# Enclosed screwdriving robot cell with two loading stations

**Who needs it**
- Contract assemblers of small electronic devices. They drive M2 screws by hand today, lose screws and cannot prove the torque.
- They change products often and make their own fixtures.

**What it must do**
- Drive M2 × 6 pan-head screws (ISO 7045), supplied loose, to 0.25 N m.
- Average 3 s or less per screw, placed within 0.2 mm of the hole.
- Hold round housings 83.9 mm across and 20 mm high, give or take 1 mm in height. Each has a 4.1 mm keying hole, 7 mm deep, in its underside, 35 mm from the centre.
- Carry 8 kg at each station. Customer fixtures have a 130 × 150 mm base, and the tool must cover all of it in plan.
- Let one operator load one station while the other is worked.
- Record torque, angle and product code.

**Site**
- Indoor assembly hall; 220 V single phase, 1.5 kW at most; air at 0.5 MPa.
- Floor plot 1.3 m wide by 1.4 m deep. Above 0.7 m, the cell may overhang a bench on its right by 0.45 m. The operator's screen is not counted.
- Loading height 0.8 to 1.0 m, standing.
- At most 400 kg; two people roll it to another line.
- Covered space, open to the work area, for the customer's test unit: 450 × 300 × 600 mm.

**Safety**
- Operators reach in hundreds of times a shift. Safety distances to ISO 13855.

**Business**
- 60 cells a year.
- Works cost at most US$16,000.

**Maker**
- A medium-sized machine builder with machining, sheet-metal, welding and assembly shops. Regional suppliers offer casting, moulding, extrusion, cutting, coating, electronics and catalogue automation parts.

# The design

## What the screw and the operator ask for

An M2 × 6 screw has fifteen turns, which take 0.3 s at 3,000 rpm. Most of the 3 s is therefore travel. I size the axes for 8 m/s² with these moving masses:

- shuttle: 8 kg payload plus about 5 kg of its own
- cross slide with head: about 14 kg
- vertical slide: about 5 kg

The bit's thrust is small, but it acts far in front of whatever carries the head. That lever governs the bridge.

## One head, two shuttles

| Choice | Taken | Alternative | Why it loses |
|---|---|---|---|
| Motion | Fixed bridge, two Y shuttles | Moving gantry | Beam and head alone are 21 kg, against 13 kg for a loaded shuttle; it still needs two Y drives |
| Heads | One | One per station | Adds a cross slide, Z axis, driver and vacuum set; the cost aim rules it out, since one head should make 3 s |
| Drive | Ball screw | Direct belt, 24-tooth 5 mm pulley | 2π × 1.27 N m / 0.12 m = 66 N rated, against the screw's 351 N; 800 mm/s is only 400 of the motor's 3,000 rpm, so it wants a gearbox |
| Deck | 15 mm aluminium, 47 kg | 10 mm steel, about as stiff, 92 kg | Takes the cell from 340 to 385 kg, too near the limit for an estimate |
| Front guard | Light curtains | Powered doors | Two more drives, and a door movement before and after every load |

The screw presenter stands between the shuttles, so both stations have the same short trip. Its 186 mm stand, 11.5 mm of air on each side and the 145 mm fixture plates set the shuttles 354 mm apart.

X travels 660 mm and Y 300 mm, so the bit covers both fixture plates completely. With the deck at 750 mm, the nest floor is 888 mm above the floor.

## Keeping the bit over the hole

The bit is 241 mm ahead of the beam's middle. At 41 N of thrust that makes 9.9 N m, shared by 370 mm of beam on each side. The 130 × 25 mm beam alone twists 0.12 mrad, which moves the tip 0.03 mm. A 12 mm beam would give about 0.2 mm and use up the whole tolerance.

The driver floats 15 mm on a miniature rail, pressed down by its weight and a spring. The bit therefore presses with 27 to 41 N, while the Z drive could push with 350 N. A probe reads the seated height.

A sprung sleeve holds the screw by vacuum. Its 4.2 mm mouth leaves a 4 mm head 0.1 mm on each side.

## Four axes from one family

| Axis | Needed at 8 m/s² | Rated thrust | Drive |
|---|---|---|---|
| Y1, Y2 | 13 × 8 = 104 N | 2π × 1.27 × 0.88 / 0.020 = 351 N | 400 W, lead 20 |
| X | 14 × 8 = 112 N | 2π × 1.27 × 0.85 / 0.020 = 339 N | 400 W, belt 1:1, lead 20 |
| Z | 5 × (9.8 + 8) = 89 N | 2π × 0.64 × 0.88 / 0.010 = 354 N | 200 W with brake, lead 10 |

The margin also turns the screws and rotors. Lead 20 gives 800 mm/s at 2,400 rpm; lead 10 would need 4,800 from a 3,000 rpm motor. The couplings take 6 N m, against a motor peak of 3.8 N m.

Each axis has two size 15 rails, four blocks and an angular-contact pair at the driven end. The overhung head puts roughly 200 N on each X rail, while the blocks are rated in kilonewtons.

A straight X module would be 1,053 mm long, but the hood's posts are 980 mm apart. Its motor folds underneath on a toothed belt. Widening the cell would enlarge the deck, the hood and the panels.

## Holding the work

The housing sits in an 84 mm acetal pocket. A pin 35 mm from the centre takes the screw's torque: 0.25 / 0.035 = 7 N. An air clamp swings over and presses with about 65 N (151 mm² at 0.5 MPa, less friction). It accepts work 17 to 26 mm high. Steel sleeves through the nest carry the screw load, because acetal creeps.

## A room for the test unit

Only 95 mm is free between the bridge's right column and the hood post. Room there for the customer's unit would need a wider deck, cabinet and hood. Instead, a sheet-metal bay hangs on the right wall, open to the hood. It is 507 × 366 × 710 mm inside and starts 798 mm above the floor. Its two halves come off with six screws each.

## Materials and processes at 60 a year

| Pieces | Material | Process and what it asks |
|---|---|---|
| Cabinet frame | S235 box section | Sawn, jig-drilled, welded; weld nuts for threads |
| Caster packing | S235, 8 mm | Laser-cut flat; zinc-plated |
| Doors, side panels, curtain strips, bay | DC01, 1.5 mm | Laser-cut and folded; square bends |
| Deck, beam | 6061 plate | Routed; holes drilled in a jig |
| Carriages, columns, head plates | 6061 | Milled; no casting tools to pay off |
| Module bases | 6063 | Extruded; rail pads and shoulders milled in one set-up |
| Hood frame | 6063 slotted profile | Sawn; seats for anchor connectors |
| Panes, hood doors | Acrylic, 5 mm | Laser-cut flat |
| Nests, clamp pads | Acetal | Milled |
| Clamp arms | 7075 | Milled; the rod bears with an estimated 290 MPa, too much for 6061 |
| Vacuum housing | Stainless 303 | Turned and threaded in one chucking |
| Vacuum sleeve, seal bush | Phosphor bronze | Turned; sleeve nickel-plated |

Y and Z share one base section, and their carriages and end plates are identical. Milling the bases from solid would turn most of a 112 × 66 mm bar into chips.

Motors, screws, guides, driver, presenter, curtains, safety relay and most controls are catalogue items. A servo screwdriver supplies the torque and angle records, and a code reader identifies the product.

## Cables that move, cables that don't

Leads rise through ten grommets in the deck. Drag chains serve both shuttles and the X carriage; free loops serve the floating head. The vacuum ejector is fed ahead of the safety dump valve, so a stop does not drop a screw.

## Building and servicing it

1. Weld and coat the cabinet; fit panels, casters on their packing, feet, controls, drawer and doors.
2. Build the deck separately with shuttles, presenter, bridge and head, then lower it on. Its 13 mm holes give the M8 screws 2.5 mm of play each way for the welded frame.
3. Add the hood, curtains with their strips, doors, panes, bay, roof and screen.
4. Wire it, test the stops and teach the points.

For a new bit, one nut releases the nozzle, which drops out while its arm stays on dowels. The bit is then zeroed on a post beside the presenter. The presenter lifts off two dowels. The strip above each sill comes off with two screws, for oiling the Y rails behind it.

## Check against the brief

| Target | Verdict |
|---|---|
| Loose M2 × 6 screws | To be tested: the presenter takes M1 to M5, but its pockets, drawn 3 mm deep, must be ordered for a 6 mm shank |
| 0.25 N m | Met: driver rated 0.32 N m |
| 3 s per screw | To be tested; calculated 2.4 s: X 0.7, Z 1.0, picking and driving 0.7 |
| 0.2 mm | To be tested: the smallest ISO 7045 head, 3.7 mm, has 0.25 mm on each side in the mouth, so the bit must centre it or the mouth be matched to the screws supplied |
| Housing size | Height met: 17 to 26 mm. Fit to be tested: the 84 mm pocket leaves 0.1 mm of play, and acetal shrinks by about 0.09 mm across it when 10 K colder; the pin, drawn at 34.93 mm, takes 0.07 of the 0.10 mm that pocket and hole allow. It must move to 35 mm, and the pocket be sized for the coldest hall |
| 8 kg; 130 × 150 mm fixture | Met: 104 N of 351 N; 145 × 170 mm plate, free once the clamp and nest are off, and covered in plan; the bit's lowest place is 52 mm above it |
| Load one, work the other | Missed while hands are inside: all motion pauses. Walls and an interlocked shutter must part each loading place from the head and the other station, so that with the shutter shut its curtain need stop only its own shuttle and clamp, each station having its own dump valve and stop circuit; their room, the extra Y travel and the cost have to be worked out |
| Torque, angle and code records | To be tested: the driver's controller and the code reader supply them, but software must still link them |
| 1.5 kW | To be tested: nameplates add up to more, but the axes work in short bursts |
| 0.5 MPa air | To be tested: the clamp gives about 65 N, but the ejector's vacuum at this pressure has to be checked |
| Floor plot and overhang | Met: about 1.15 × 1.20 m of 1.3 × 1.4 m; 368 of 450 mm |
| Loading height | Met: 888 mm, within 800 to 1,000 mm |
| 400 kg | To be weighed; estimated 340 kg |
| Rolling | To be tested: four 150 kg casters |
| Test-unit space | Met: 507 × 366 × 710 mm for 450 × 300 × 600 mm; the bay floor has to be worked out for the unit's weight, which the buyer must give, and tested |
| ISO 13855 | Missed at the loading position and, braking at 8 m/s², at the left hood doors: the camera comes within 80 mm of them, which allows 80 / 1,600 = 0.05 s, but stopping from 800 mm/s takes 0.1 s. They need guard locks, not yet in the model. To be tested at the rear doors |
| US$16,000 | Not costed; one head, shared module parts and catalogue units serve it, but parts, hours, shutters and guard locks must be priced before release |

**Weak spots**
- The parked fixture is only 31 mm behind the curtain. Fixed strips close the 44 mm that the curtains leave above the sill and below the lintel, where a hand could otherwise reach in unseen. I keep the nest close to the operator and make the shuttles creep over their foremost 100 mm. That does not meet the standard's distance and needs its own risk assessment. Shuttles, presenter and bridge must move back on the deck as far as the measured stopping time asks, though the operator then reaches farther in. The shutters' extra travel takes part of the 303 mm free behind the Y motors; all of it would allow (31 + 303) / 2,000 = 0.17 s with a 14 mm curtain, so the room is still to be checked.
- The X screw, about 850 mm between its bearings, may whirl near 2,400 rpm. Its safe speed has to be worked out, and X slowed from 800 mm/s to suit. At 500 mm/s the cycle is still about 2.6 s.
- With the head fully lowered at a fixture plate's inner edge, the Z plate passes 4 mm in front of the presenter's hopper.
- With the feet wound up, they clear the floor by 12 mm, and the front ones reach 178 mm ahead of their wheels. That is enough for a ramp of 1 in 20 (178 / 20 = 9 mm), but one of 1 in 12 would catch them (178 / 12 = 15 mm). Which ramps lie between the lines is still to be asked. Without the 8 mm packing above the casters only 4 mm would be left, too little for an ordinary ramp at a door sill.

The model below still has the fixtures 31 mm behind the curtains, no dividing walls or shutters, no guard locks on the left hood doors, and no separate dump valve and stop circuit for each station. I would not release it before that distance is right and the locks are in, since hands are at risk, nor before the shutters are in, since loading during work is what the second station is for.

design.py (build123d, millimetres) builds the pieces and their assembly, and ends with product, the parts list, where each made piece names the folder of its shop programs. Its other words: bodies: what moves as one, the first standing still; joins: how the copies of a body hold; joints: a tree, each at 0 in the pose drawn; stops: copies that meet at the end of a range; couples: gears, screws, belts and cables; followers: pushed along until they touch; springs: their two ends; cables: drawn only; order: each copy with the way it comes from, and how far; show: about six seconds of the product at work; carries: the load of its use; yearly: how many are made in a year; spec: the ratings, loads, sizes and flows of such a product; drives: what moves each axis; tools: tool points with their payload. Part 1 of 5:

FILE: design.py
"""Twin-station screwdriving cell: welded cabinet, profile hood, fixed X bridge with a Z head, and two Y shuttles."""

import math
from collections import defaultdict
from functools import partial

from build123d import *


RIGHT, BACK, UP = Vector(1, 0, 0), Vector(0, 1, 0), Vector(0, 0, 1)
LEFT, FRONT, DOWN = -RIGHT, -BACK, -UP
SIDES = (-1, 1)
CUT = Mode.SUBTRACT
HERE, ALONG_X = Location(), Rot(0, 90, 0)


def pair(apart, middle=0):
    return (middle - apart / 2, middle + apart / 2)


def row(count, pitch, middle=0):
    return tuple(middle + (k - (count - 1) / 2) * pitch for k in range(count))


def grid(xs, ys, zs):
    """Every point with one of these x, y and z."""
    xs, ys, zs = (v if isinstance(v, (tuple, list)) else (v,) for v in (xs, ys, zs))
    return [(x, y, z) for x in xs for y in ys for z in zs]


def square(circle, middle=0):
    """The two coordinates of four holes at 45 degrees on a bolt circle."""
    return pair(circle * math.cos(math.radians(45)), middle)


# ---------------------------------------------------------------- sizes

# ISO metric screws: pitch, clearance hole, counterbore, cap head and key, button head and key
PITCH = {3: 0.5, 4: 0.7, 5: 0.8, 6: 1, 8: 1.25, 16: 2}
CLEAR = {3: 3.4, 4: 4.5, 5: 5.5, 6: 6.6, 8: 9}
COUNTERBORE = {3: 6.5, 4: 8, 5: 10, 6: 11, 8: 15}
CAP_HEAD = {3: (5.5, 2.5), 4: (7, 3), 5: (8.5, 4), 6: (10, 5), 8: (13, 6)}
BUTTON_HEAD = {3: (5.7, 2), 4: (7.6, 2.5), 5: (9.5, 3), 6: (10.5, 4), 8: (14, 5)}
DOWEL, DOWEL_LENGTH, DOWEL_PRESS, DOWEL_SLIP = 4, 12, 3.98, 4.05
WELD_NUT, FLOOR_NUT_PILOT = {5: 9, 8: 13}, 6  # outside diameters
EARTH_STUD, LUG_TAIL = 5, 12
EARTH_WASHER = (5.3, 15, 2)  # it bridges the hood profile's slot
LEAD_IN = 0.5

# Body
WIDTH, DEPTH, HEIGHT = 1060, 1100, 1700
DECK_TOP, DECK_THICK = 750, 15
HALF, MIDDLE, FRAME_TOP = WIDTH / 2, DEPTH / 2, DECK_TOP - DECK_THICK

# Cabinet
SHEET, GAP = 1.5, 2
TUBE, TUBE_WALL, TOP_TUBE, TOP_WALL = 40, 2, 50, 3
SKIRT_Z, SKIN_Z, FLOOR_THICK = 83, 95, 2
SKIRT_FRONT, SKIRT_SIDE = 85, 232
FRAME_Z = SKIN_Z + FLOOR_THICK
SILL_Z, LINTEL_Z = FRAME_Z + TUBE, FRAME_TOP - TOP_TUBE
DOOR_TOP = 572
DRAWER_Z = (DOOR_TOP + TUBE + LINTEL_Z) / 2
INSET = SHEET + TUBE
BAY_X, BAY_Y = HALF - INSET, MIDDLE - INSET
CROSS_Y = 380
SIDE_BAYS = ((INSET, CROSS_Y - TUBE / 2), (CROSS_Y + TUBE / 2, DEPTH - INSET))
PANEL_SCREWS_Y = (100, 300, MIDDLE, DEPTH - 300, DEPTH - 100)
PANEL_SCREWS_Z = (SILL_Z - TUBE / 2, LINTEL_Z + TUBE / 2)
DECK_SCREWS = row(3, 400)
DECK_HOLE, DECK_SINK, DECK_WASHER = 13, (30, 9), (8.4, 23, 4)  # 2.5 of play each way, for the welded frame
DOOR_WIDTH, DOOR_DEEP, DOOR_SWING = BAY_X - TUBE / 2 - 2 * GAP, 20, 133
DOOR_X = (BAY_X + TUBE / 2) / 2
PIVOT_X, PIVOT_Y = BAY_X - 26, 11
KEEPER, CAM_PLAY = 3, 0.6
LOCK_X, LOCK_SCREWS, LOCK_SPINDLE = 91, 106, 34
FOOT_X, FOOT_Y, CASTER_X, CASTER_Y, CASTER_HOLES, CASTER_PACKING = 468, 54, 440, 175, 46, 8
DRAWER_WIDTH, DRAWER_PROUD, DRAWER_TRAVEL = 678, 12, 200
TRAY_WIDTH, TRAY_LENGTH, TRAY_HIGH = 654, 310, 52
SLIDE_THICK, SLIDE_Y, SLIDE_LENGTH, SLIDE_HOLES = 12.7, 172, 250, 192
BEARER_X, BEARER_THICK, BEARER_FLANGE = TRAY_WIDTH / 2 + SLIDE_THICK, 2, (220, 24)
BEARER_Y, BEARER_Z = (INSET, CROSS_Y - TUBE / 2), (606, FRAME_TOP - 8)
PARTITION_Y, PARTITION_Z = (INSET + 0.5, 312), (BEARER_Z[0] + BEARER_THICK, FRAME_TOP - 2)
PARTITION_SCREWS, PARTITION_GLAND_Z, PARTITION_EARTH = (BEARER_X - 13, 160), 705, (290, 660)
START_WIDTH, START_X = 145, 414
BUTTON_HOLE = 22.3  # IEC 60947-5-1
PULL_SCREWS = 106
ISOLATOR_AT, ISOLATOR_RECESS = (128, 460), (96, 100, 55)
INLET_AT, INLET_RECESS = (912, 290), (184, 154, 80)
GLAND_AT, AIR_INLET_AT, AIR_SET_AT, AIR_PORT = (50, 0, -40), (68, 0, 25), (-2, 0, 25), 20  # in the recess
FAN_AT, FAN_HOLES = (912, 495), 105  # 120 mm fan

# Hood
PROFILE, SLOT, SLOT_LIP, SLOT_WIDE, SLOT_DEEP = 40, 8.2, 4.3, 20, 12.2  # 40 series, slot 8
ANCHOR, ANCHOR_END, ANCHOR_DEEP, ANCHOR_BOLT = 20, 22, 26, 35
HOOD_X, HOOD_Y = HALF - PROFILE, MIDDLE - PROFILE
OPENING_Z, OPENING_TOP, RIGHT_TOP, EAVES = DECK_TOP + PROFILE, 1400, 1510, HEIGHT - PROFILE
JAMB_X = 390
FRONT_UPRIGHTS = (-JAMB_X, *pair(PROFILE), JAMB_X)
SILL_SCREWS = pair(640) + pair(120)
PANE, PANE_GAP, PANE_HOLE, BLOCK_REACH = 5, 1.5, 9, 14
PANEL_THICK, PANEL_X = 2, (JAMB_X + PROFILE / 2 + HOOD_X) / 2
PANEL_WIDTH = HOOD_X - JAMB_X - PROFILE / 2
PANEL_SCREWS = (822, 1248, 1370)
STOP_Z, BUTTONS_Z = 1279, row(5, 61, 1075)
BOX_Y, BOX_Z, BOX_OUT, BOX_FLANGE = (435, 945), (800, RIGHT_TOP), 368, 34
BOX_DEEP, BOX_HALF = BOX_Y[1] - BOX_Y[0], (BOX_Z[1] - BOX_Z[0]) / 2
BOX_SCREWS = row(3, 110)
SIDE_UPRIGHTS = (PROFILE / 2 - HOOD_Y, *pair(BOX_DEEP + PROFILE, sum(BOX_Y) / 2 - MIDDLE))
HOOD_DOOR_GAP, HINGES_APART, HINGE_LEAF, HANDLE_HOLES = 3, 350, 6, 90
HOOD_DOOR_Z, HOOD_DOOR_HIGH = (OPENING_Z + OPENING_TOP) / 2, OPENING_TOP - OPENING_Z - 2 * HOOD_DOOR_GAP
STRIKER, STRIKER_X, STRIKER_Z, STRIKER_HOLES, HANDLE_X, CATCH_X, CATCH_WIDTH = 3, 20, 1362, (-22, 4), 45, 34, 58
ACTUATOR, ACTUATOR_Z, ACTUATOR_HOLES, DOOR_SWITCH_HOLES = 8, OPENING_Z + 18, 30, 24
CURTAIN_Z, CURTAIN_LENGTH, CURTAIN_SIDE, CURTAIN_HOLES = 1095, 522, 30, 546
STRIP_X, STRIP_Y, STRIP_SCREWS = (JAMB_X + PROFILE / 2) / 2, PROFILE + 19, 240
STRIP_WIDTH, STRIP_HIGH = JAMB_X - 1.5 * PROFILE - 2 * PANE_GAP, (OPENING_TOP - OPENING_Z - CURTAIN_LENGTH) / 2 - 1
ROOF_SCREWS = 600
TOWER_AT, TOWER, TOWER_BASE, TOWER_TIER, TOWER_LENS = (-397, 150), 52, 87, 56, 45
LAMP_AT, LAMP_HOLES = (100, 150), 580

# Monitor on its arm
ARM_Z, ARM_PIVOT, ARM_LINKS, ARM_ANGLES = 1375, 28, (172, 225), (188, 200)
MONITOR, MONITOR_TURN, MONITOR_TILT, MONITOR_RISE = (410, 36, 260), 21, 7, 90
VESA, VESA_Z = 75, 20

# Linear modules: x along the travel from the idle end, y across, z up from the seat
STROKE = {"X": 660, "Y": 300, "Z": 100}
LEAD = {"X": 20, "Y": 20, "Z": 10}
POSE = {"X": 330, "Y": 0, "Z": 65}
MODULE_WIDTH, MODULE_HIGH, MODULE_WALL, MODULE_FLOOR, COVER_THICK = 112, 66, 3, 6, 3
X_WIDTH, X_WALL_HIGH, COVER_WIDTH, COVER_HOLES = 122, 44, 70, 58
PAD_TOP, PAD_WIDTH, RAILS_APART, RAIL_SHOULDER = 10, 18, 70, (3, 2.5)
RAIL_WIDTH, RAIL_HIGH, RAIL_PITCH, RAIL_SINK = 15, 12.5, 60, 5.3  # EGR15U
RAIL_DATUM = (RAILS_APART - RAIL_WIDTH) / 2
BLOCK_TOP, BLOCK_WIDTH, BLOCKS_APART, BLOCK_HOLES = PAD_TOP + 24, 34, 80, 26  # EGH15SA
SCREW_Z, BALL_SCREW, NUT_BODY, NUT_CIRCLE, NUT_FLANGE, NUT_PLAY = 35, 16, 28, 38, 10, 0.4  # DIN 69051 form B
CARRIAGE, SHELF_TOP, CARRIAGE_TOP, EAR_TOP, EAR_LENGTH, EAR_THICK, EAR_HOLES = 120, 45, 58, 78, 68, 10, 40
EARS_APART = {"X": 125, "Y": 82, "Z": 82}
BUFFER, OVERRUN, BUFFERS_APART, BUFFER_Z = 30, 5, 44, 54
END_PLATE, BEARING_PLATE, SHOULDER, BRACKET = 12, 22, 4, 65
FIXED_BEARING, IDLE_BEARING = (12, 28, 8), (10, 26, 8)  # 7001, 6000
CAP_THICK, CAP_CIRCLE, CAP_BORE, CAP_GAP = 4, 39, 23, 0.3
MOTOR, MOTOR_PILOT, MOTOR_CIRCLE, MOTOR_SHAFT, MOTOR_FLANGE = 60, 50, 70, 14, 7  # 60 mm servo flange
MOTOR_LENGTH = {"X": 104, "Y": 104, "Z": 120}
DRIVE_END = (36, 52)
BELT_CENTRES, BELT_PLATE, PULLEY = 105, 10, 37  # 24 teeth, 5 mm pitch
BELT_CASE_Y, BELT_CASE_Z, BELT_COVER = (-61, 143), (1, 69), 40
SWITCH_Z = {"X": 20, "Y": 46, "Z": 46}
SWITCH_THICK, SWITCH_GAP, FLAG_THICK, FLAG_HOLES = 7, 1, 5, (63, 73)
GREASE_PORT, GREASE_AT = 5.5, (90, 44)
LENGTH = {axis: stroke + CARRIAGE + 2 * (BUFFER + OVERRUN) for axis, stroke in STROKE.items()}
HOME = BUFFER + OVERRUN + CARRIAGE / 2
MOUNTS = {"X": (130, 310, 540, 720), "Y": (190, 320, 450), "Z": (60, 250)}

# Bridge and shuttles
SHUTTLE_X, SHUTTLE_Y = 177, 76
BEAM_Y, BEAM_Z, BEAM_THICK, BEAM_HIGH = 526, 1125, 25, 130
NOTCH_WIDTH, NOTCH_DEEP, NOTCH_RADIUS = 16, 8, 6.5  # in the beam's top edge, for the lead of each X switch
COLUMN_X, COLUMN_THICK, COLUMN_DEEP, COLUMN_TOP = 370, 50, 100, 1200
COLUMN_Y = BEAM_Y + BEAM_THICK
GUSSET, GUSSET_THICK, GUSSET_Z = 120, 16, (935, 1110)
GUSSET_FOOT, GUSSET_HEAD = (975, 1030), ((60, 100), 1085)
PLATE = 10
FIXTURE_WIDTH, FIXTURE_SCREWS = 145, (130, (-50, 70))
CLAMP_Y, CLAMP_SIDE, CLAMP_HIGH, CLAMP_HOLES, CLAMP_PORTS = -62, 29, 52, 20, (8, 34)
CLAMP_SWING, SWING_DROP, CLAMP_STROKE, ROD_FLATS, ROD_KEY = 90, 7.5, 17.5, 7, 2.5
CLAMP_ARM, CLAMP_ARM_Z, CLAMP_REACH = 8, 84, 68
NEST_Y, NEST, NEST_POCKET, NEST_FLOOR, NEST_SLEEVE = 24, (116, 100, 62), 84, 40, (5.3, 8, 30)
NEST_WASHER, NEST_SINK = (5.3, 10, 1), 11
NEST_RISER, NEST_KEY, SIGHT_HOLE, SIGHT_Z = 20, (-14, NEST_Y - 32), 7, 55
PAD, PAD_HOLES = (36, 22), 20
STAND_Z, STAND_POSTS, STAND_SHIFT = 832, (160, (68, 170)), 1.5
PRESENTER_Y, PRESENTER, PRESENTER_NOSE, POCKET_WHEEL = 278, (126, 200, 148), (84, 72), 4
PRESENTER_FEET, PRESENTER_FOOT, POST_THREAD = (90, (25, 175)), 3, 14
PRESENTER_STOP_Y = PRESENTER_Y - PLATE / 2 - 0.5
CUP_X, CUP, CUP_BORE, CUP_SPIGOT = 81, 22, (18, 50), (10, 9)
CALIBRATION_HIGH, CALIBRATION_THREAD = 80, 8

# Drag chains
LINK, LINK_HIGH, CHAIN_WIDTH, LINK_PLATE = 30, 25, 48, 3
Y_CHAIN_X, Y_CHAIN_Y, Y_CHAIN_RADIUS, Y_CHAIN_LINKS = 305, 125, 48, (6, 11)
X_CHAIN_X, X_CHAIN_Y, X_CHAIN_RADIUS, X_CHAIN_LINKS = 195, 582, 53, (7, 12)
CHAIN_ARM, CHAIN_HOLES, TRAY_THICK = 8, 24, 2

# Head
ADAPTER, Z_FOOT = 12, 1030
Z_SEAT = BEAM_Y - EAR_TOP - ADAPTER
Z_FACE = Z_SEAT - EAR_TOP - PLATE
ADAPTER_Z = (1010, COLUMN_TOP + TRAY_THICK + 2 * X_CHAIN_RADIUS - CHAIN_ARM)
FLOAT_RAIL_Z, FLOAT_BLOCKS_Z, FLOAT_BLOCK, FLOAT_HIGH, FLOAT_TRAVEL = 1142, (1095, 1170), 34, 13, 15  # MGN12C
FLOAT_PLATE = 8
FLOAT_BACK = Z_FACE - FLOAT_HIGH
FLOAT_FACE, FLOAT_MID = FLOAT_BACK - FLOAT_PLATE, FLOAT_BACK - FLOAT_PLATE / 2
BIT_Y, TIP_Z = FLOAT_FACE - 30, 963
DRIVER, DRIVER_Z, DRIVER_LENGTH, DRIVER_PILOT, DRIVER_CIRCLE, DRIVER_PLATE = 57, 1109, 126, 30, 46, 12  # 40 mm servo flange
NOZZLE_ARM_Z, NOZZLE_PILOT, FLOAT_SHOULDER = 1022, 15, 1080
FLOAT_STOP_X, FLOAT_STOP_Z, FLOAT_STOP_FOOT, BUMPER = 30, 1048, 6, 8
TOP_BLOCK_Z, TOP_BLOCK, SPRING_X, SPRING_SEAT = 1235, 14, 38, 1190
HOUSING_Z, CHAMBER_Z, CHAMBER, SLEEVE, SLEEVE_LENGTH, SLEEVE_TRAVEL, BUSH_Z = (32, 78), 40, 9, 5.5, 46, 4, 60  # above the tip
BIT, BUSH_BORE, BIT_SEAL, SLEEVE_BORE, SLEEVE_THROAT = 4, 4.5, (8, 2), 3.4, 3.8
BUSH_THREAD, BUSH_TAPPED, BUSH_HEAD, BUSH_FLATS = 10, 13.5, 5, 11  # M10 x 1
BUSH_ACROSS = 12.5  # the head passes through the housing's M14 x 1 nut
MOUTH, MOUTH_DEEP, MOUTH_LEAD_IN = 4.2, 1.5, 0.2  # mouth for an ISO 7045 M2 head
VALVE_PLATE_SCREWS, EJECTOR_AT, FILTER_AT = (-48, (1140, 1225)), (-60, 1290), (-88, 1160)
CAMERA_X, CAMERA_Z, CAMERA = -94, 1190, 29
CABLE_PLATE, VACUUM_SWITCH_AT, JUNCTION_AT = 5, (403, 1041), (459, 1460)

# Holes in the deck for cables, with grommets
BUSHING = 38
DECK_WAYS = {"left panel": (-450, 105), "right panel": (450, 105), "mullion": (0, 110), "left chain": (-305, 530), "right chain": (305, 530),
             "bridge": (-290, 690), "head": (-290, 760), "middle": (0, 620), "rear": (0, 930), "corner": (-462, 1032)}
DRIVER_CONTROL_Y = 770

# Controls on the backplate, as x and z, and on the floor, as x and y
BACKPLATE, BACKPLATE_WIDTH = 4, 660
BACKPLATE_Y = CROSS_Y - TUBE / 2 - BACKPLATE
BACKPLATE_SCREWS = (row(3, 280), (FRAME_Z + TUBE / 2, FRAME_TOP - TUBE / 2))
DRIVES_X, DRIVES_Z, DRIVE_HOLES = row(4, 62, -200), 480, 172
CONTROLLER_X, CONTROLLER_HOLES = 20, 150
BOARD_AT, BOARD, BOARD_THICK, BOARD_HOLES, STANDOFF = (220, 480), (140, 80), 1.6, (130, 70), 10
BOARD_TERMINALS, BOARD_INLETS = 34, {"safe supply": -50, "supply": -25, "signals": 28}
BOARD_OUTPUTS = dict(zip(("brake", "vacuum", "left clamp", "right clamp", "red", "amber", "green", "work light"), row(8, 14.5)))
DUCT_X, DUCTS_Z, DUCT_HOLES, DUCT_PITCH = (-310, 190), (165, 345), row(3, 210, -60), 31  # the ducts end short of the power supply's vents
DIN_Z, DIN_HOLES = 255, row(3, 270)
EARTH_BAR_X, EARTH_BAR_HOLES, FRAME_EARTH, DECK_EARTH = 312, 116, (400, 250), (335, 460)
COMPUTER_AT, DUMP_AT, VALVES_AT = (-230, 820), (290, 900), (230, 640)

STEEL, SHEET_STEEL, ALUMINIUM, EXTRUSION, BENT_ALUMINIUM = "mild steel S235", "steel DC01", "aluminium 6061-T6", "aluminium 6063-T6", "aluminium 5052-H32"
WHITE, SILVER, ANODISED, BLACK, AMBER, ZINC = "white paint", "aluminium", "#e4e5e7 aluminium", "black plastic", "#7d1e09 plastic", "zinc steel"

# ---------------------------------------------------------------- features


def block(x, y, z, mode=Mode.ADD, r=0, c=0, along=Axis.Z):
    """A box; each size is (from, to), or a length about 0. r rounds and c chamfers the edges along one axis."""
    spans = [sorted(v) if isinstance(v, tuple) else pair(v) for v in (x, y, z)]
    with BuildPart(mode=Mode.PRIVATE) as box:
        with Locations(tuple(low for low, _ in spans)):
            Box(*(high - low for low, high in spans), align=Align.MIN)
        if r:
            fillet(box.edges().filter_by(along), r)
        if c:
            chamfer(box.edges().filter_by(along), c)
    add(box.part, mode=mode)


def facing(points, way):
    return [Plane(p, z_dir=way).location for p in (points if isinstance(points, list) else [points])]


def boss(points, way, d, length, mode=Mode.ADD):
    with Locations(*facing(points, way)):
        Cylinder(d / 2, length, align=(Align.CENTER, Align.CENTER, Align.MIN), mode=mode)


def hexagon(point, way, across_flats, length, mode=Mode.ADD):
    with BuildSketch(Plane(point, z_dir=way)) as flats:
        RegularPolygon(across_flats / 2, 6, major_radius=False)
    extrude(flats.sketch, length, mode=mode)


def drill(points, face, d, depth):
    """Holes into the face that looks that way."""
    boss(points, -face, d, depth, CUT)


def tap(points, face, size, depth):
    """Blind tapped holes, drilled three pitches deeper than the thread."""
    drill(points, face, size, depth)
    drill(points, face, round(size - PITCH[size], 1), depth + 3 * PITCH[size])


def ream(points, face, d, depth=8):
    """Blind reamed holes that end in the drill's point."""
    for place in facing(points, -face):
        turned([(0, 0), (d / 2, 0), (d / 2, depth), (0, depth + 0.3 * d)], place, CUT)


def counterbore(points, face, size, through, sink):
    drill(points, face, CLEAR[size], through)
    drill(points, face, COUNTERBORE[size], sink)


def seat(points, face, d, depth):
    """A reamed or bored hole with a lead-in."""
    drill(points, face, d, depth)
    with Locations(*facing(points, -face)):
        Cone(d / 2 + LEAD_IN, d / 2, LEAD_IN, align=(Align.CENTER, Align.CENTER, Align.MIN), mode=CUT)


def outline(corners):
    """A sketch through corners (u, v) or (u, v, radius)."""
    points = [corner[:2] for corner in corners]
    clockwise = sum(a[0] * b[1] - a[1] * b[0] for a, b in zip(points, points[1:] + points[:1])) < 0
    with BuildSketch(mode=Mode.PRIVATE) as sketch:
        Polygon(*(points[::-1] if clockwise else points), align=None)
        for u, v, radius in (corner for corner in corners if len(corner) == 3):
            fillet(sketch.vertices().sort_by_distance((u, v, 0))[0], radius)
    return sketch.sketch


def mirrored(half):
    """The corners of an outline that is symmetric about u = 0."""
    return half + [(-u, *rest) for u, *rest in half[::-1]]


def prism(corners, x=None, y=None, z=None, mode=Mode.ADD):
    """An outline in two coordinates, extruded over (from, to) of the third."""
    plane, way, (start, end) = (Plane.YZ, RIGHT, x) if x else (Plane.XZ, BACK, y) if y else (Plane.XY, UP, z)
    extrude(Pos(way * start) * (plane * outline(corners)), end - start, dir=way, mode=mode)


def turned(corners, place=Location(), mode=Mode.ADD):
    """A half section (radius, z), revolved about z."""
    with BuildPart(mode=Mode.PRIVATE) as body:
        revolve(Plane.XZ * outline(corners), Axis.Z)
    add(place * body.part, mode=mode)


def slots(points, face, along, length, width, depth, mode=CUT):
    for point in points:
        with BuildSketch(Plane(point, x_dir=along, z_dir=face)) as slot:
            SlotOverall(length, width)
        extrude(slot.sketch, -depth, mode=mode)


def flange(corner, out, up, length, high, t=SHEET):
    """A square bend of inside radius t and its leg. corner: the middle of the sharp outer edge; the flat ends 2 t short of it."""
    plane = Plane(corner, x_dir=out, z_dir=out.cross(up))
    with BuildSketch(plane) as leg:
        with Locations((-2 * t, 2 * t)):
            Circle(2 * t)
            Circle(t, mode=CUT)
            Rectangle(2 * t, 2 * t, align=(Align.MIN, Align.MAX), mode=Mode.INTERSECT)
        with Locations((-t, 2 * t)):
            Rectangle(t, high - 2 * t, align=Align.MIN)
    extrude(leg.sketch, length / 2, both=True)


def pan(width, high, legs, t=SHEET):
    """A sheet with its face on y = 0 and legs folded back; legs: their depths at the left, right, bottom and top, 0 for none."""
    left, right, bottom, top = (2 * t * bool(leg) for leg in legs)
    x, z = (left - width / 2, width / 2 - right), (bottom - high / 2, high / 2 - top)
    block(x, (0, t), z)
    edges = (((-width / 2, 0, sum(z) / 2), LEFT, z), ((width / 2, 0, sum(z) / 2), RIGHT, z), ((sum(x) / 2, 0, -high / 2), DOWN, x), ((sum(x) / 2, 0, high / 2), UP, x))
    for leg, (corner, out, (start, end)) in zip(legs, edges):
        if leg:
            flange(corner, out, BACK, end - start, leg, t)


# ---------------------------------------------------------------- parts list

PIECES, MAKERS = {}, {}


def listed(name, entry):
    def enter(maker):
        PIECES[name], MAKERS[name] = entry, maker
        return maker
    return enter


def made(name, material, finish, **more):
    return listed(name, {"folder": name.lower().replace(" ", "_"), "material": material, "finish": finish, **more})


def bought(name, sold_as, finish=None, grams=None, **more):
    return listed(name, {key: value for key, value in {"bought": sold_as, "finish": finish, "grams": grams, **more}.items() if value})


def threads(points, face, d, depth, pitch=None, male=False):
    """Threads from these points into the face that looks that way."""
    return [{"male": male, "d": d, "pitch": pitch or PITCH[d], "from": list(p), "to": list(Vector(p) - face * depth)} for p in points]


ORIGIN = [(0, 0, 0)]

# ---------------------------------------------------------------- fasteners


def shank(d, length):
    tip = min(0.12 * d, 0.6)
    return [(0, -length), (d / 2 - tip, -length), (d / 2, tip - length), (d / 2, 0)]


def make_cap_screw(d, length):
    head, key = CAP_HEAD[d]
    with BuildPart() as screw:
        turned(shank(d, length) + [(head / 2, 0), (head / 2, 0.9 * d), (0.45 * head, d), (0, d)])
        hexagon((0, 0, d), DOWN, key, 0.55 * d, CUT)
    return screw.part


def make_button_screw(d, length):
    head, key = BUTTON_HEAD[d]
    with BuildPart() as screw:
        turned(shank(d, length) + [(head / 2, 0), (head / 2, 0.1 * d), (0.4 * head, 0.35 * d, 0.8 * d), (0.23 * head, 0.55 * d), (0, 0.55 * d)])
        hexagon((0, 0, 0.55 * d), DOWN, key, 0.35 * d, CUT)
    return screw.part


def make_nut(d, across_flats, high):
    with BuildPart() as nut:
        hexagon((0, 0, 0), UP, across_flats, high)
        boss(ORIGIN, UP, d, high, CUT)
    return nut.part


def make_ring(bore, outside, width):
    with BuildPart() as ring:
        boss(ORIGIN, UP, outside, width)
        boss(ORIGIN, UP, bore, width, CUT)
    return ring.part


def cap(d, length):
    name = f"Cap screw M{d}x{length}"
    bought(name, f"ISO4762 M{d}x{length}")(partial(make_cap_screw, d, length))
    return name


def button(d, length):
    name = f"Button screw M{d}x{length}"
    bought(name, f"ISO7380 M{d}x{length}")(partial(make_button_screw, d, length))
    return name


@bought("Set screw", "ISO4026 M3x4")
def make_set_screw():
    with BuildPart() as screw:
        turned(shank(3, 4) + [(0, 0)])
        hexagon((0, 0, 0), DOWN, 1.5, 1.5, CUT)
    return screw.part


bought("Nut M5", "ISO4032 M5")(partial(make_nut, 5, 8, 4.7))
bought("Lock nut M4", "ISO10511 M4")(partial(make_nut, 4, 7, 5))
for _d, _outside in WELD_NUT.items():
    bought(f"Weld nut M{_d}", f"round weld-in nut M{_d}, {_outside} x {1.5 * _d:g}, unplated steel", "steel", threads=threads(ORIGIN, DOWN, _d, 1.5 * _d))(partial(make_ring, _d, _outside, 1.5 * _d))
bought("Foot locknut", "ISO4035 M16")(partial(make_nut, 16, 24, 8))
bought("Gland nut", "ISO4035 M16x1.5")(partial(make_nut, 16, 24, 8))
bought("Button nut", "panel nut M22 x 1", "chrome", 5, threads=threads(ORIGIN, DOWN, 22, 3, 1))(partial(make_nut, 22, 25, 3))


@bought("Dowel", f"ISO2338 {DOWEL}x{DOWEL_LENGTH}")
def make_dowel():
    with BuildPart() as dowel:
        boss(ORIGIN, UP, DOWEL, DOWEL_LENGTH)
        chamfer(dowel.edges().filter_by(GeomType.CIRCLE), 0.4)
    return dowel.part


@bought("Diamond pin", f"diamond locating pin {DOWEL} m6 x {DOWEL_LENGTH} with a head of {DOWEL - 0.04}, hardened and ground", "steel", 1)
def make_diamond_pin():
    """Its upper half is relieved along x, toward the round dowel of its pair: together they take up 0.2 mm either way."""
    with BuildPart() as pin:
        add(make_dowel())
        add(Pos(0, 0, DOWEL_LENGTH / 2) * make_ring(DOWEL - 0.04, 2 * DOWEL, DOWEL_LENGTH), mode=CUT)
        for side in SIDES:
            prism([(side * x, y) for x, y in ((0.3, -2.2), (3, -2.2), (3, 2.2), (0.3, 2.2), (1.4, 0))], z=(DOWEL_LENGTH / 2, DOWEL_LENGTH), mode=CUT)
    return pin.part


@bought("Earth stud", f"STUD M{EARTH_STUD}x10")
def make_earth_stud():
    with BuildPart() as stud:
        boss(ORIGIN, UP, EARTH_STUD, 10)
        chamfer(stud.edges().sort_by(Axis.Z)[-1], 0.6)
    return stud.part


# ---------------------------------------------------------------- cabinet


def tube(length, high=TUBE, wall=TUBE_WALL):
    """A length of box section along x, about its middle."""
    block(length, TUBE, high, r=wall + 1, along=Axis.X)
    block(length, TUBE - 2 * wall, high - 2 * wall, CUT, r=1, along=Axis.X)


def plain_tube(length):
    with BuildPart() as bar:
        tube(length)
        drill((0, TUBE / 2, 0), BACK, 4.5, TUBE_WALL)  # vent for welding
    return bar.part


@made("Cabinet post", STEEL, WHITE)
def make_cabinet_post():
    return plain_tube(FRAME_TOP - FRAME_Z)


@made("Cabinet mullion", STEEL, WHITE)
def make_cabinet_mullion():
    return plain_tube(LINTEL_Z - SILL_Z)


@made("Door mullion", STEEL, WHITE)
def make_door_mullion():
    return plain_tube(DOOR_TOP - SILL_Z)


def pivot_holes(z):
    return grid(pair(2 * PIVOT_X), PIVOT_Y - SHEET - TUBE / 2, z)


def panel_nuts(z):
    return grid([y - MIDDLE for y in PANEL_SCREWS_Y], TUBE / 2, z)


# The weld nuts of each rail, as places, face and thread
DECK_NUTS = (grid(DECK_SCREWS, 0, TOP_TUBE / 2), UP, 8)
RAIL_NUTS = {
    "Door rail": [(pivot_holes(TUBE / 2), UP, 5)],
    "Top rail": [DECK_NUTS],
    "Rear top rail": [DECK_NUTS, (pivot_holes(-TOP_TUBE / 2), DOWN, 5)],
    "Cross rail": [(grid(BACKPLATE_SCREWS[0], -TUBE / 2, 0), FRONT, 5)],
    "Lower side rail": [(panel_nuts(0), BACK, 5)],
    "Upper side rail": [DECK_NUTS, (panel_nuts((TUBE - TOP_TUBE) / 2), BACK, 5)],
}


def frame_rail(name, length, high=TUBE, wall=TUBE_WALL):
    with BuildPart() as rail:
        tube(length, high, wall)
        for points, face, size in RAIL_NUTS[name]:
            drill(points, face, WELD_NUT[size], wall)
    return rail.part


@made("Door rail", STEEL, WHITE)
def make_door_rail():
    return frame_rail("Door rail", 2 * BAY_X)


@made("Top rail", STEEL, WHITE)
def make_top_rail():
    return frame_rail("Top rail", 2 * BAY_X, TOP_TUBE, TOP_WALL)


@made("Rear top rail", STEEL, WHITE)
def make_rear_top_rail():
    return frame_rail("Rear top rail", 2 * BAY_X, TOP_TUBE, TOP_WALL)


@made("Cross rail", STEEL, WHITE)
def make_cross_rail():
    return frame_rail("Cross rail", 2 * BAY_X)


@made("Lower side rail", STEEL, WHITE)
def make_lower_side_rail():
    return frame_rail("Lower side rail", 2 * BAY_Y)


@made("Upper side rail", STEEL, WHITE)
def make_upper_side_rail():
    return frame_rail("Upper side rail", 2 * BAY_Y, TOP_TUBE, TOP_WALL)


def skin(half, skirt, windows):
    """The face of one wall, with a skirt over each foot plate."""
    prism(mirrored([(half - skirt, SKIN_Z, 8), (half - skirt, SKIRT_Z), (half, SKIRT_Z), (half, FRAME_TOP - 0.5)]), y=(0, SHEET))
    for x, z in windows:
        block(x, (0, SHEET), z, CUT, r=1, along=Axis.Y)


@made("Front skin", SHEET_STEEL, WHITE)
def make_front_skin():
    with BuildPart() as sheet:
        skin(HALF, SKIRT_FRONT, [((side * TUBE / 2, side * BAY_X), (SILL_Z, DOOR_TOP)) for side in SIDES] + [(2 * BAY_X, (DOOR_TOP + TUBE, LINTEL_Z))])
    return sheet.part


@made("Rear skin", SHEET_STEEL, WHITE)
def make_rear_skin():
    with BuildPart() as sheet:
        skin(HALF, SKIRT_FRONT, [((side * TUBE / 2, side * BAY_X), (SILL_Z, LINTEL_Z)) for side in SIDES])
    return sheet.part


@made("Side skin", SHEET_STEEL, WHITE)
def make_side_skin():
    with BuildPart() as sheet:
        skin(MIDDLE - SHEET, SKIRT_SIDE, [((start - MIDDLE, end - MIDDLE), (SILL_Z, LINTEL_Z)) for start, end in SIDE_BAYS])
        slots(grid(pair(DEPTH - SKIRT_SIDE), 0, SKIRT_Z + 9), FRONT, RIGHT, 56, 8, SHEET)
    return sheet.part


def foot_places(z):
    return grid(pair(2 * FOOT_X), (FOOT_Y, DEPTH - FOOT_Y), z)


def floor_holes(z):
    """For the computer, the dump valve and the clamp valves."""
    return [grid(pair(across, x), pair(along, y) if along else y, z) for (x, y), across, along in ((COMPUTER_AT, 280, 160), (DUMP_AT, 70, 0), (VALVES_AT, 70, 0))]


@made("Cabinet floor", SHEET_STEEL, WHITE)
def make_cabinet_floor():
    with BuildPart() as floor:
        block(WIDTH - 2 * GAP, (GAP, DEPTH - GAP), (0, FLOOR_THICK), r=3)
        drill(foot_places(0), DOWN, 20, FLOOR_THICK)
        drill(sum(floor_holes(0), []), DOWN, FLOOR_NUT_PILOT + 0.2, FLOOR_THICK)
        drill((*FRAME_EARTH, 0), DOWN, EARTH_STUD, FLOOR_THICK)
    return floor.part


@bought("Floor weld nut", "round weld nut M4 with pilot, 14 x 6, unplated steel", "steel", threads=threads([(0, 0, -4)], DOWN, 4, 4 + FLOOR_THICK))
def make_floor_weld_nut():
    with BuildPart() as nut:
        turned([(2, -4), (7, -4), (7, 0), (FLOOR_NUT_PILOT / 2, 0), (FLOOR_NUT_PILOT / 2, FLOOR_THICK), (2, FLOOR_THICK)])
    return nut.part


def caster_holes(z):
    return grid(pair(CASTER_HOLES), pair(CASTER_HOLES), z)


@made("Foot plate", STEEL, WHITE)
def make_foot_plate():
    thick = SKIN_Z - SKIRT_Z
    with BuildPart() as plate:
        with Locations((-FOOT_X, -FOOT_Y)):
            block((HALF - SKIRT_FRONT, HALF - 8), (8, SKIRT_SIDE - 8), thick, r=4)
            block((CASTER_X - 36, HALF - 8), (CASTER_Y - 36, SKIRT_SIDE - 8), thick, r=4)
        drill((0, 0, thick / 2), UP, 16, thick)
        with Locations((CASTER_X - FOOT_X, CASTER_Y - FOOT_Y)):
            drill(caster_holes(thick / 2), UP, 6, thick)
    return plate.part


LEVELLER = "levelling foot 80, M16 x 100, with rubber pad"


@bought("Levelling foot", LEVELLER, "chrome", 520, threads=threads([(0, 0, 135)], UP, 16, 75, male=True))
def make_levelling_foot():
    with BuildPart() as foot:
        turned([(0, 7), (40, 7), (40, 19, 2), (15, 36), (15, 58), (8, 58), (8, 135), (0, 135)])
    return foot.part


@bought("Foot pad", LEVELLER, "#b9744a rubber", 40)
def make_foot_pad():
    with BuildPart() as pad:
        turned([(0, 0), (39, 0, 2), (39, 7), (0, 7)])
    return pad.part


@bought("Caster", "swivel caster 50 with plate, 150 kg, raised off the floor by the feet", ZINC, 450)
def make_caster():
    with BuildPart() as caster:
        block(62, 62, (-4, 0), r=6)
        drill(caster_holes(0), UP, CLEAR[6], 4)
        boss((0, 0, -4), DOWN, 44, 10)
        for side in SIDES:
            prism([(-16, -14), (16, -14), (28, -54, 5), (8, -54, 5)], x=pair(3, side * 14))
        boss((-12.5, 18, -45), RIGHT, 50, 25)
    return caster.part


@made("Caster packing", STEEL, ZINC)
def make_caster_packing():
    """Lowers the wheels, so that the wound-up feet clear a ramp."""
    with BuildPart() as packing:
        block(62, 62, (0, CASTER_PACKING), r=6)
        drill(caster_holes(0), DOWN, CLEAR[6], CASTER_PACKING)
    return packing.part


@made("Door keeper", STEEL, WHITE)
def make_door_keeper():
    with BuildPart() as keeper:
        block(34, (0, KEEPER), 120, r=1, along=Axis.Y)
    return keeper.part


def cabinet_door(high):
    """Hung at +x; turned over, it is the left door."""
    lock = LOCK_X - DOOR_X
    with BuildPart() as door:
        pan(DOOR_WIDTH, high, [DOOR_DEEP] * 4)
        block(pair(23, lock), (0, SHEET), 91, CUT, r=3, along=Axis.Y)
        drill(grid(lock, 0, pair(LOCK_SCREWS)), FRONT, CLEAR[4], SHEET)
        drill((PIVOT_X - DOOR_X, PIVOT_Y, high / 2), UP, 6.3, high)
        drill((DOOR_WIDTH / 2, PIVOT_Y, 0), RIGHT, EARTH_STUD, SHEET)
    return door.part


@made("Front door", SHEET_STEEL, WHITE)
def make_front_door():
    return cabinet_door(DOOR_TOP - SILL_Z - 2 * GAP)


@made("Rear door", SHEET_STEEL, WHITE)
def make_rear_door():
    return cabinet_door(LINTEL_Z - SILL_Z - 2 * GAP)


@bought("Pivot screw", "shoulder screw 6 x 5, M5", "steel", 5, threads=threads(ORIGIN, UP, 5, 8, male=True))
def make_pivot_screw():
    with BuildPart() as screw:
        turned(shank(5, 8) + [(3, 0), (3, 5), (5, 5), (5, 9.5), (0, 9.5)])
        hexagon((0, 0, 9.5), DOWN, 3, 2.5, CUT)
    return screw.part


bought("Pivot washer", "bronze thrust washer 6.2 x 12 x 2", "bronze", 1)(partial(make_ring, 6.2, 12, GAP))
LOCK = "flush swing-handle cabinet lock with key and cam"


@bought("Lock housing", LOCK, "#b9babc paint", 110, threads=threads(grid(0, 0, pair(LOCK_SCREWS)), BACK, 4, 5))
def make_lock_housing():
    with BuildPart() as housing:
        slots(ORIGIN, BACK, UP, 124, 34, 6, Mode.ADD)
        fillet(housing.faces().sort_by(Axis.Y)[0].edges(), 2)
        block(22, (0, 20), 90, r=3, along=Axis.Y)
        block(21, (-11, -6), (-46, -22), r=1, along=Axis.Y)  # key cylinder
        boss((0, -11, -34), FRONT, 15, 1)
        block(1.5, (-12, -9), pair(8, -34), CUT)
        prism(mirrored([(10.5, -57, 9), (10.5, -47)]), y=(-11, -5))  # push button
        drill((0, -6, LOCK_SPINDLE), FRONT, 10.1, 26)
        drill(grid(0, 0, pair(LOCK_SCREWS)), BACK, 4, 5)
    return housing.part


@bought("Lock handle", LOCK, "#a9aaad paint", 70)
def make_lock_handle():
    with BuildPart() as handle:
        prism(mirrored([(10.5, -20, 4), (10.5, 50, 10)]), y=(-12, -6.1))
        boss((0, -7, LOCK_SPINDLE), BACK, 10, 31)
        boss((0, 20.1, LOCK_SPINDLE), BACK, 16, 4)
    return handle.part


@bought("Lock cam", LOCK, ZINC, 20)
def make_lock_cam():
    with BuildPart() as cam:
        block((-48, 10), (DOOR_DEEP + KEEPER + CAM_PLAY, DOOR_DEEP + 7), 18, r=5, along=Axis.Y)
        boss((0, 20.1, 0), BACK, 16, 4, CUT)
    return cam.part


def side_panel(bay):
    """Drawn as on the right wall, about the middle of its bay. It goes in from inside, and its brims lie on the rails."""
    start, end = SIDE_BAYS[bay]
    width, high, deep = end - start - 2 * GAP, LINTEL_Z - SILL_Z - 2 * GAP, INSET + SHEET
    pan(width, high, [DOOR_DEEP, DOOR_DEEP, deep - 2 * SHEET, deep - 2 * SHEET])
    for side in SIDES:
        flange((0, deep, side * (high / 2 - SHEET)), BACK, UP * side, width - 4 * SHEET, 32)


def on_panel(bay, hand, y, z, deep=0):
    """A place on a side wall, in the coordinates of its panel; hand is 1 on the right."""
    return (hand * (y - sum(SIDE_BAYS[bay]) / 2), deep, z - (SILL_Z + LINTEL_Z) / 2)


def panel_screws(bay, hand):
    start, end = SIDE_BAYS[bay]
    return [on_panel(bay, hand, y, z, INSET + SHEET) for y in PANEL_SCREWS_Y if start < y < end for z in PANEL_SCREWS_Z]


def fan_grille(middle):
    with BuildSketch(Plane(middle, x_dir=RIGHT, z_dir=BACK)) as grille:
        for radius in (56, 43, 30, 17):
            Circle(radius)
            Circle(radius - 7, mode=CUT)
        for angle in (45, -45):
            Rectangle(120, 5, rotation=angle, mode=CUT)
        with GridLocations(FAN_HOLES, FAN_HOLES, 2, 2):
            Circle(CLEAR[4] / 2)
    extrude(grille.sketch, SHEET, dir=BACK, mode=CUT)


PANEL_EARTH = (0, TUBE / 2, GAP - (LINTEL_Z - SILL_Z) / 2)


def wall_panel(bay, hand):
    with BuildPart() as panel:
        side_panel(bay)
        drill(panel_screws(bay, hand), BACK, 7, SHEET)
        drill(PANEL_EARTH, DOWN, EARTH_STUD, SHEET)
        if bay:
            fan_grille(on_panel(bay, hand, *FAN_AT))
        if hand > 0:
            middle, (width, high, _) = (INLET_AT, INLET_RECESS) if bay else (ISOLATOR_AT, ISOLATOR_RECESS)
            with Locations(on_panel(bay, hand, *middle)):
                block(width, (0, SHEET), high, CUT)
    return panel.part


@made("Isolator panel", SHEET_STEEL, WHITE)
def make_isolator_panel():
    return wall_panel(0, 1)


@made("Inlet panel", SHEET_STEEL, WHITE)
def make_inlet_panel():
    return wall_panel(1, 1)


@made("Plain panel", SHEET_STEEL, WHITE)
def make_plain_panel():
    return wall_panel(0, -1)


@made("Fan panel", SHEET_STEEL, WHITE)
def make_fan_panel():
    return wall_panel(1, -1)


@made("Isolator recess", SHEET_STEEL, WHITE)
def make_isolator_recess():
    width, high, deep = ISOLATOR_RECESS
    with BuildPart() as recess:
        pan(width + 2 * SHEET, high + 2 * SHEET, [deep] * 4)
        block(47, (0, SHEET), 47, CUT, r=2, along=Axis.Y)
        drill(grid(pair(58), 0, pair(58)), FRONT, CLEAR[4], SHEET)
    return recess.part


AIR_SET_HOLES = grid(pair(48), 0, 0)


@made("Inlet recess", SHEET_STEEL, WHITE)
def make_inlet_recess():
    width, high, deep = INLET_RECESS
    with BuildPart() as recess:
        pan(width + 2 * SHEET, high + 2 * SHEET, [deep] * 4)
        drill([GLAND_AT, AIR_INLET_AT], FRONT, 16.3, SHEET)
        with Locations(AIR_SET_AT):
            drill(AIR_SET_HOLES, FRONT, CLEAR[4], SHEET)
    return recess.part


ISOLATOR = "main isolator switch 2-pole 250 V 20 A, lockable"


@bought("Isolator", ISOLATOR, "yellow plastic", 160, threads=threads(grid(pair(58), 0, pair(58)), FRONT, 4, 7))
def make_isolator():
    with BuildPart() as switch:
        block(72, (0, 9), 72, r=5, along=Axis.Y)
        block(46, (-55, 0), 46, r=3, along=Axis.Y)
        drill(grid(pair(58), 0, pair(58)), FRONT, 4, 7)
    return switch.part


@bought("Isolator knob", ISOLATOR, "#b3202c plastic", 25)
def make_isolator_knob():
    with BuildPart() as knob:
        boss((0, 9, 0), BACK, 62, 18)
        prism([(27, -31), (50, -24, 5), (50, 10, 5), (34, 31), (27, 31)], x=pair(14))
        drill((7, 42, -12), RIGHT, 7, 14)
    return knob.part


@bought("Cable gland", "GLAND M16", BLACK)
def make_cable_gland():
    with BuildPart() as gland:
        turned([(5, -8), (8, -8), (8, 0), (7.6, 0), (7.6, 5.5), (10.6, 5.5), (10.6, 19), (7.6, 25), (5, 25)])
        hexagon((0, 0, 0), UP, 19, 3.5)
        boss(ORIGIN, UP, 10, 4, CUT)
    return gland.part


@bought("Mains plug", "moulded mains plug 250 V 10 A with earth, GB 2099", BLACK, 45)
def make_mains_plug():
    with BuildPart() as plug:
        turned([(0, 0), (7, 0), (8, 20), (17, 32, 6), (17, 50), (0, 50)])
        with Locations((0, 0, 50)), PolarLocations(9, 3):
            block(6.4, 1.5, (0, 18))
    return plug.part


@bought("Air inlet", "bulkhead push-in elbow for 8 mm tube, M16 x 1.5", "chrome", 40, threads=threads(ORIGIN, UP, 16, 18, 1.5, male=True))
def make_air_inlet():
    with BuildPart() as fitting:
        hexagon((0, 0, 0), UP, 19, 5)
        boss((0, 0, -18), UP, 16, 30)
        block((-9, 20), 18, pair(18, AIR_PORT), r=3)
        boss((0, 0, -18), UP, 6, 18 + AIR_PORT, CUT)
        drill((20, 0, AIR_PORT), RIGHT, 8, 25)
    return fitting.part


@bought("Air set", "lockable shut-off valve and filter regulator with gauge, 0.5 MPa, G1/8", "#c4c6c8 paint", 350, threads=threads(AIR_SET_HOLES, FRONT, 4, 8))
def make_air_set():
    """It hangs in the inlet recess, so that its bowl drains outside the cabinet."""
    with BuildPart() as unit:
        block(68, (0, 2 * AIR_PORT), 30, r=3)
        turned([(0, -88), (4, -88), (4, -80), (14, -72), (14, 15), (12, 15), (12, 40, 2), (0, 40)], Pos(14, AIR_PORT))  # drain, bowl and knob
        boss((14, 2 * AIR_PORT, 0), BACK, 26, 3)
        boss((-18, AIR_PORT, 15), UP, 22, 20)
        boss((-34, AIR_PORT, 0), LEFT, 14, 12)
        drill((-46, AIR_PORT, 0), LEFT, 8, 12)
        drill(AIR_SET_HOLES, FRONT, 4, 8)
    return unit.part


@bought("Fan", "fan 120 x 25, 24 V 4 W, with finger guard and M4 inserts", BLACK, 180, threads=threads(grid(pair(FAN_HOLES), 0, pair(FAN_HOLES)), FRONT, 4, 10))
def make_fan():
    with BuildPart() as fan:
        block(120, (0, 25), 120, r=6, along=Axis.Y)
        drill(ORIGIN, FRONT, 115, 25)
        boss((0, 3, 0), BACK, 42, 22)
        with Locations(Rot(0, 45, 0), Rot(0, -45, 0)):
            block(118, (22, 25), 5)
        with Locations(*[Pos(0, 12, 0) * Rot(0, k * 360 / 7, 0) * Rot(35, 0, 0) for k in range(7)]):
            block((18, 55), 1.5, 20)
        drill(grid(pair(FAN_HOLES), 0, pair(FAN_HOLES)), FRONT, 4, 25)
    return fan.part


@made("Start plate", SHEET_STEEL, WHITE)
def make_start_plate():
    with BuildPart() as plate:
        pan(START_WIDTH, LINTEL_Z - DOOR_TOP - TUBE - 1, [DOOR_DEEP] * 4)
        drill(ORIGIN, FRONT, BUTTON_HOLE, SHEET)
    return plate.part


@bought("Push button", "stainless push button 22 mm, 24 V 2 A, with ring lamp", "stainless steel", 35, threads=threads(ORIGIN, UP, 22, 14, 1, male=True))
def make_push_button():
    with BuildPart() as switch:
        turned([(0, -32), (9, -32), (9, -14), (11, -14), (11, 0), (12.5, 0), (12.5, 1), (10.5, 2.5), (9, 2.5), (9, 1), (7.5, 1), (7.5, 2.5), (0, 2.5)])
    return switch.part


bought("Computer button", "stainless push button 22 mm, 24 V 2 A, with blue ring lamp", "#2f8fe6 plastic", 35, threads=threads(ORIGIN, UP, 22, 14, 1, male=True))(make_push_button)


BEARER_MIDDLE = Vector(BEARER_X + BEARER_THICK, sum(BEARER_Y) / 2, sum(BEARER_Z) / 2)
BEARER_NUTS = grid(pair(PARTITION_SCREWS[1]), BEARER_MIDDLE.X - PARTITION_SCREWS[0], BEARER_Z[0] - BEARER_MIDDLE.Z)

@made("Slide bearer", STEEL, WHITE)
def make_slide_bearer():
    """A side wall of the drawer's housing; it has the slide's holes for either hand."""
    low, high = (z - BEARER_MIDDLE.Z for z in BEARER_Z)
    with BuildPart() as bearer:
        block(BEARER_Y[1] - BEARER_Y[0], (0, BEARER_THICK), (low + 2 * BEARER_THICK, high))
        flange((0, 0, low), DOWN, BACK, *BEARER_FLANGE, BEARER_THICK)
        drill(grid([side * (y - BEARER_MIDDLE.Y) for side in SIDES for y in pair(SLIDE_HOLES, SLIDE_Y)], 0, DRAWER_Z - BEARER_MIDDLE.Z), FRONT, CLEAR[4], BEARER_THICK)
        drill(BEARER_NUTS, DOWN, FLOOR_NUT_PILOT + 0.2, BEARER_THICK)
    return bearer.part


def partition_screws(z):
    return grid(pair(2 * PARTITION_SCREWS[0]), pair(PARTITION_SCREWS[1], BEARER_MIDDLE.Y), z)


@made("Drawer partition", "galvanised steel DX51D", ZINC)
def make_drawer_partition():
    """Floor and back of the drawer's housing: it shuts the open drawer off from the mains."""
    (front, back), (low, high) = PARTITION_Y, PARTITION_Z
    middle = (front + back) / 2
    with BuildPart() as partition:
        pan(2 * (BEARER_X - BEARER_THICK) - 1, back - front, [0, 0, high - low, 0])
        drill([(x, 0, middle - y) for x, y, _ in partition_screws(0)], FRONT, 5.5, SHEET)
        drill((0, PARTITION_GLAND_Z - low, middle - back), DOWN, 16.3, SHEET)
        drill((PARTITION_EARTH[0], PARTITION_EARTH[1] - low, middle - back), DOWN, EARTH_STUD, SHEET)
    return partition.part


@made("Drawer front", SHEET_STEEL, WHITE)
def make_drawer_front():
    with BuildPart() as front:
        pan(DRAWER_WIDTH, LINTEL_Z - DOOR_TOP - TUBE - 2 * GAP, [DOOR_DEEP] * 4)
        block(95, (0, SHEET), 35, CUT, r=3, along=Axis.Y)
        drill(grid(pair(PULL_SCREWS), 0, 0), FRONT, CLEAR[3], SHEET)
    return front.part


TRAY_Y = SHEET - DRAWER_PROUD + TRAY_LENGTH / 2


@made("Drawer tray", SHEET_STEEL, WHITE)
def make_drawer_tray():
    with BuildPart() as tray:
        pan(TRAY_WIDTH, TRAY_LENGTH, [TRAY_HIGH, TRAY_HIGH, TRAY_HIGH, 0])
        drill(grid(TRAY_WIDTH / 2, TRAY_HIGH / 2, pair(SLIDE_HOLES - 32, TRAY_Y - SLIDE_Y)), RIGHT, CLEAR[4], TRAY_WIDTH)
    return tray.part


@bought("Drawer pull", "recessed pull 118 x 50", "chrome", 80, inside="black plastic", threads=threads(grid(pair(PULL_SCREWS), 0, 0), BACK, 3, 4))
def make_drawer_pull():
    with BuildPart() as pull:
        block(118, (-5, 0), 50, r=8, along=Axis.Y)
        chamfer(pull.faces().sort_by(Axis.Y)[0].edges(), 2.5)
        block(94, (0, 18), 34, r=3, along=Axis.Y)
        block(88, (-5, 16), 26, CUT, r=2, along=Axis.Y)
        drill(grid(pair(PULL_SCREWS), 0, 0), BACK, 3, 4)
    return pull.part


DRAWER_SLIDE = "ball drawer slide 35 x 250 with end stops and hold-in detent"


@bought("Slide channel", DRAWER_SLIDE, ZINC, 170, threads=threads(grid(0, pair(SLIDE_HOLES), 0), RIGHT, 4, 4.5))
def make_slide_channel():
    with BuildPart() as channel:
        block((-11, 0), SLIDE_LENGTH, 35)
        block((-9, -4.5), SLIDE_LENGTH, 28, CUT)
        block((-11, -9), SLIDE_LENGTH, 20, CUT)
        drill(grid(0, pair(SLIDE_HOLES), 0), RIGHT, 4, 4.5)
    return channel.part


@bought("Slide runner", DRAWER_SLIDE, ZINC, 110, threads=threads(grid(-SLIDE_THICK, pair(SLIDE_HOLES - 32), 0), LEFT, 4, 6))
def make_slide_runner():
    with BuildPart() as runner:
        block((-8.9, -4.6), SLIDE_LENGTH, 27.8)
        block((-SLIDE_THICK, -8.9), SLIDE_LENGTH, 19)
        drill(grid(-SLIDE_THICK, pair(SLIDE_HOLES - 32), 0), LEFT, 4, 6)
    return runner.part


@bought("Keyboard", "wireless keyboard with touch pad", BLACK, 400)
def make_keyboard():
    with BuildPart() as keyboard:
        block(360, 135, (0, 14), r=8)
        with Locations(*grid(-40, row(5, 22), 14)):
            block(260, 18, (0, 3))
    return keyboard.part


# ---------------------------------------------------------------- hood


def quartered(corners):
    """The same corners on all four sides of a square section."""
    return [[(u * c - v * s, u * s + v * c, *r) for u, v, *r in corners] for c, s in ((1, 0), (0, 1), (-1, 0), (0, -1))]


def profile_section():
    """Outline and voids of the slotted profile."""
    face, lip, floor = PROFILE / 2, PROFILE / 2 - SLOT_LIP, PROFILE / 2 - SLOT_DEEP
    side = mirrored([(face - 1, face), (SLOT / 2, face), (SLOT / 2, lip), (SLOT_WIDE / 2, lip), (SLOT_WIDE / 2, floor + 4), (SLOT_WIDE / 2 - 4, floor)])
    return sum(quartered(side), []), quartered([(12, 12), (18, 12), (18, 18), (12, 18)]) + [sum(quartered([(1.3, 3.1), (-1.3, 3.1)]), [])]


def anchor_holes(length):
    return grid(pair(length - 2 * ANCHOR_END), 0, PROFILE / 2)


def profile(length, anchors=True, screws=()):
    """A length of profile along x. Anchors sit in its upper face; screws pass up through it."""
    rim, voids = profile_section()
    with BuildPart() as bar:
        prism(rim, x=pair(length))
        for void in voids:
            prism(void, x=pair(length), mode=CUT)
        if anchors:
            drill(anchor_holes(length), UP, ANCHOR, ANCHOR_DEEP)
        if screws:
            counterbore(grid(screws, 0, -PROFILE / 2), DOWN, 5, PROFILE, SLOT_DEEP)
    return bar.part


@made("Hood post", EXTRUSION, ANODISED)
def make_hood_post():
    return profile(HEIGHT - DECK_TOP, anchors=False)


@made("Hood cross rail", EXTRUSION, ANODISED)
def make_hood_cross_rail():
    return profile(2 * HOOD_X)


@made("Hood side rail", EXTRUSION, ANODISED)
def make_hood_side_rail():
    return profile(2 * HOOD_Y)


@made("Hood sill", EXTRUSION, ANODISED)
def make_hood_sill():
    return profile(2 * HOOD_Y, screws=SILL_SCREWS)


@made("Front upright", EXTRUSION, ANODISED)
def make_front_upright():
    return profile(OPENING_TOP - OPENING_Z)


@made("Side upright", EXTRUSION, ANODISED)
def make_side_upright():
    return profile(RIGHT_TOP - OPENING_Z)


@bought("Anchor", "anchor connector 20 for slot 8, with cap and captive M6 sleeve nut", "#a9aaad paint", 35, threads=threads([(ANCHOR_END - 9, 0, 0)], LEFT, 6, 18))
def make_anchor():
    with BuildPart() as barrel:
        boss((ANCHOR_END, 0, PROFILE / 2), DOWN, ANCHOR, ANCHOR_DEEP)
        chamfer(barrel.edges().filter_by(GeomType.CIRCLE), LEAD_IN)
        boss(ORIGIN, RIGHT, 6, 2 * ANCHOR_END, CUT)
    return barrel.part


@bought("Anchor bolt", f"T-slot bolt M6 x {ANCHOR_BOLT}", ZINC, 12, threads=threads(ORIGIN, UP, 6, ANCHOR_BOLT, male=True))
def make_anchor_bolt():
    with BuildPart() as bolt:
        turned(shank(6, ANCHOR_BOLT) + [(0, 0)])
        block(16, 16, (0, 3.5))
    return bolt.part


def hammer_head(neck_top):
    boss((0, 0, -SLOT_LIP), UP, SLOT - 0.4, SLOT_LIP + neck_top)
    block(SLOT - 0.4, 16, (-SLOT_LIP - 3.3, -SLOT_LIP), r=2)


@bought("Hammer nut", "hammer nut M5 for slot 8", ZINC, 4, threads=threads([(0, 0, -0.8)], UP, 5, 6.8))
def make_hammer_nut():
    with BuildPart() as nut:
        hammer_head(-0.8)
        drill(ORIGIN, UP, 5, 10)
    return nut.part


def make_mounting_block(sheet, size):
    """Twists into the slot, and holds a sheet flush with the profile's face."""
    with BuildPart() as holder:
        prism(mirrored([(16, 0), (10, BLOCK_REACH + 10, 9)]), y=(sheet - PROFILE / 2, 5))
        hammer_head(0)
        drill((0, sheet - PROFILE / 2, BLOCK_REACH), FRONT, size, 12)
    return holder.part


for _name, _sheet, _size in (("Pane block", PANE, 6), ("Panel block", PANEL_THICK, 3)):
    bought(_name, f"twist-in panel mounting clip for slot 8 with M{_size} nut", "grey plastic", 12, threads=threads([(0, _sheet - PROFILE / 2, BLOCK_REACH)], FRONT, _size, 12))(partial(make_mounting_block, _sheet, _size))


@bought("Pane screw", "flanged button screw M6 x 14, stainless", "stainless steel", 5, threads=threads(ORIGIN, UP, 6, 14, male=True))
def make_pane_screw():
    with BuildPart() as screw:
        turned(shank(6, 14) + [(7, 0), (7, 1.2), (5.2, 1.2), (3, 3.4), (0, 3.4)])
        hexagon((0, 0, 3.4), DOWN, 4, 2.2, CUT)
    return screw.part
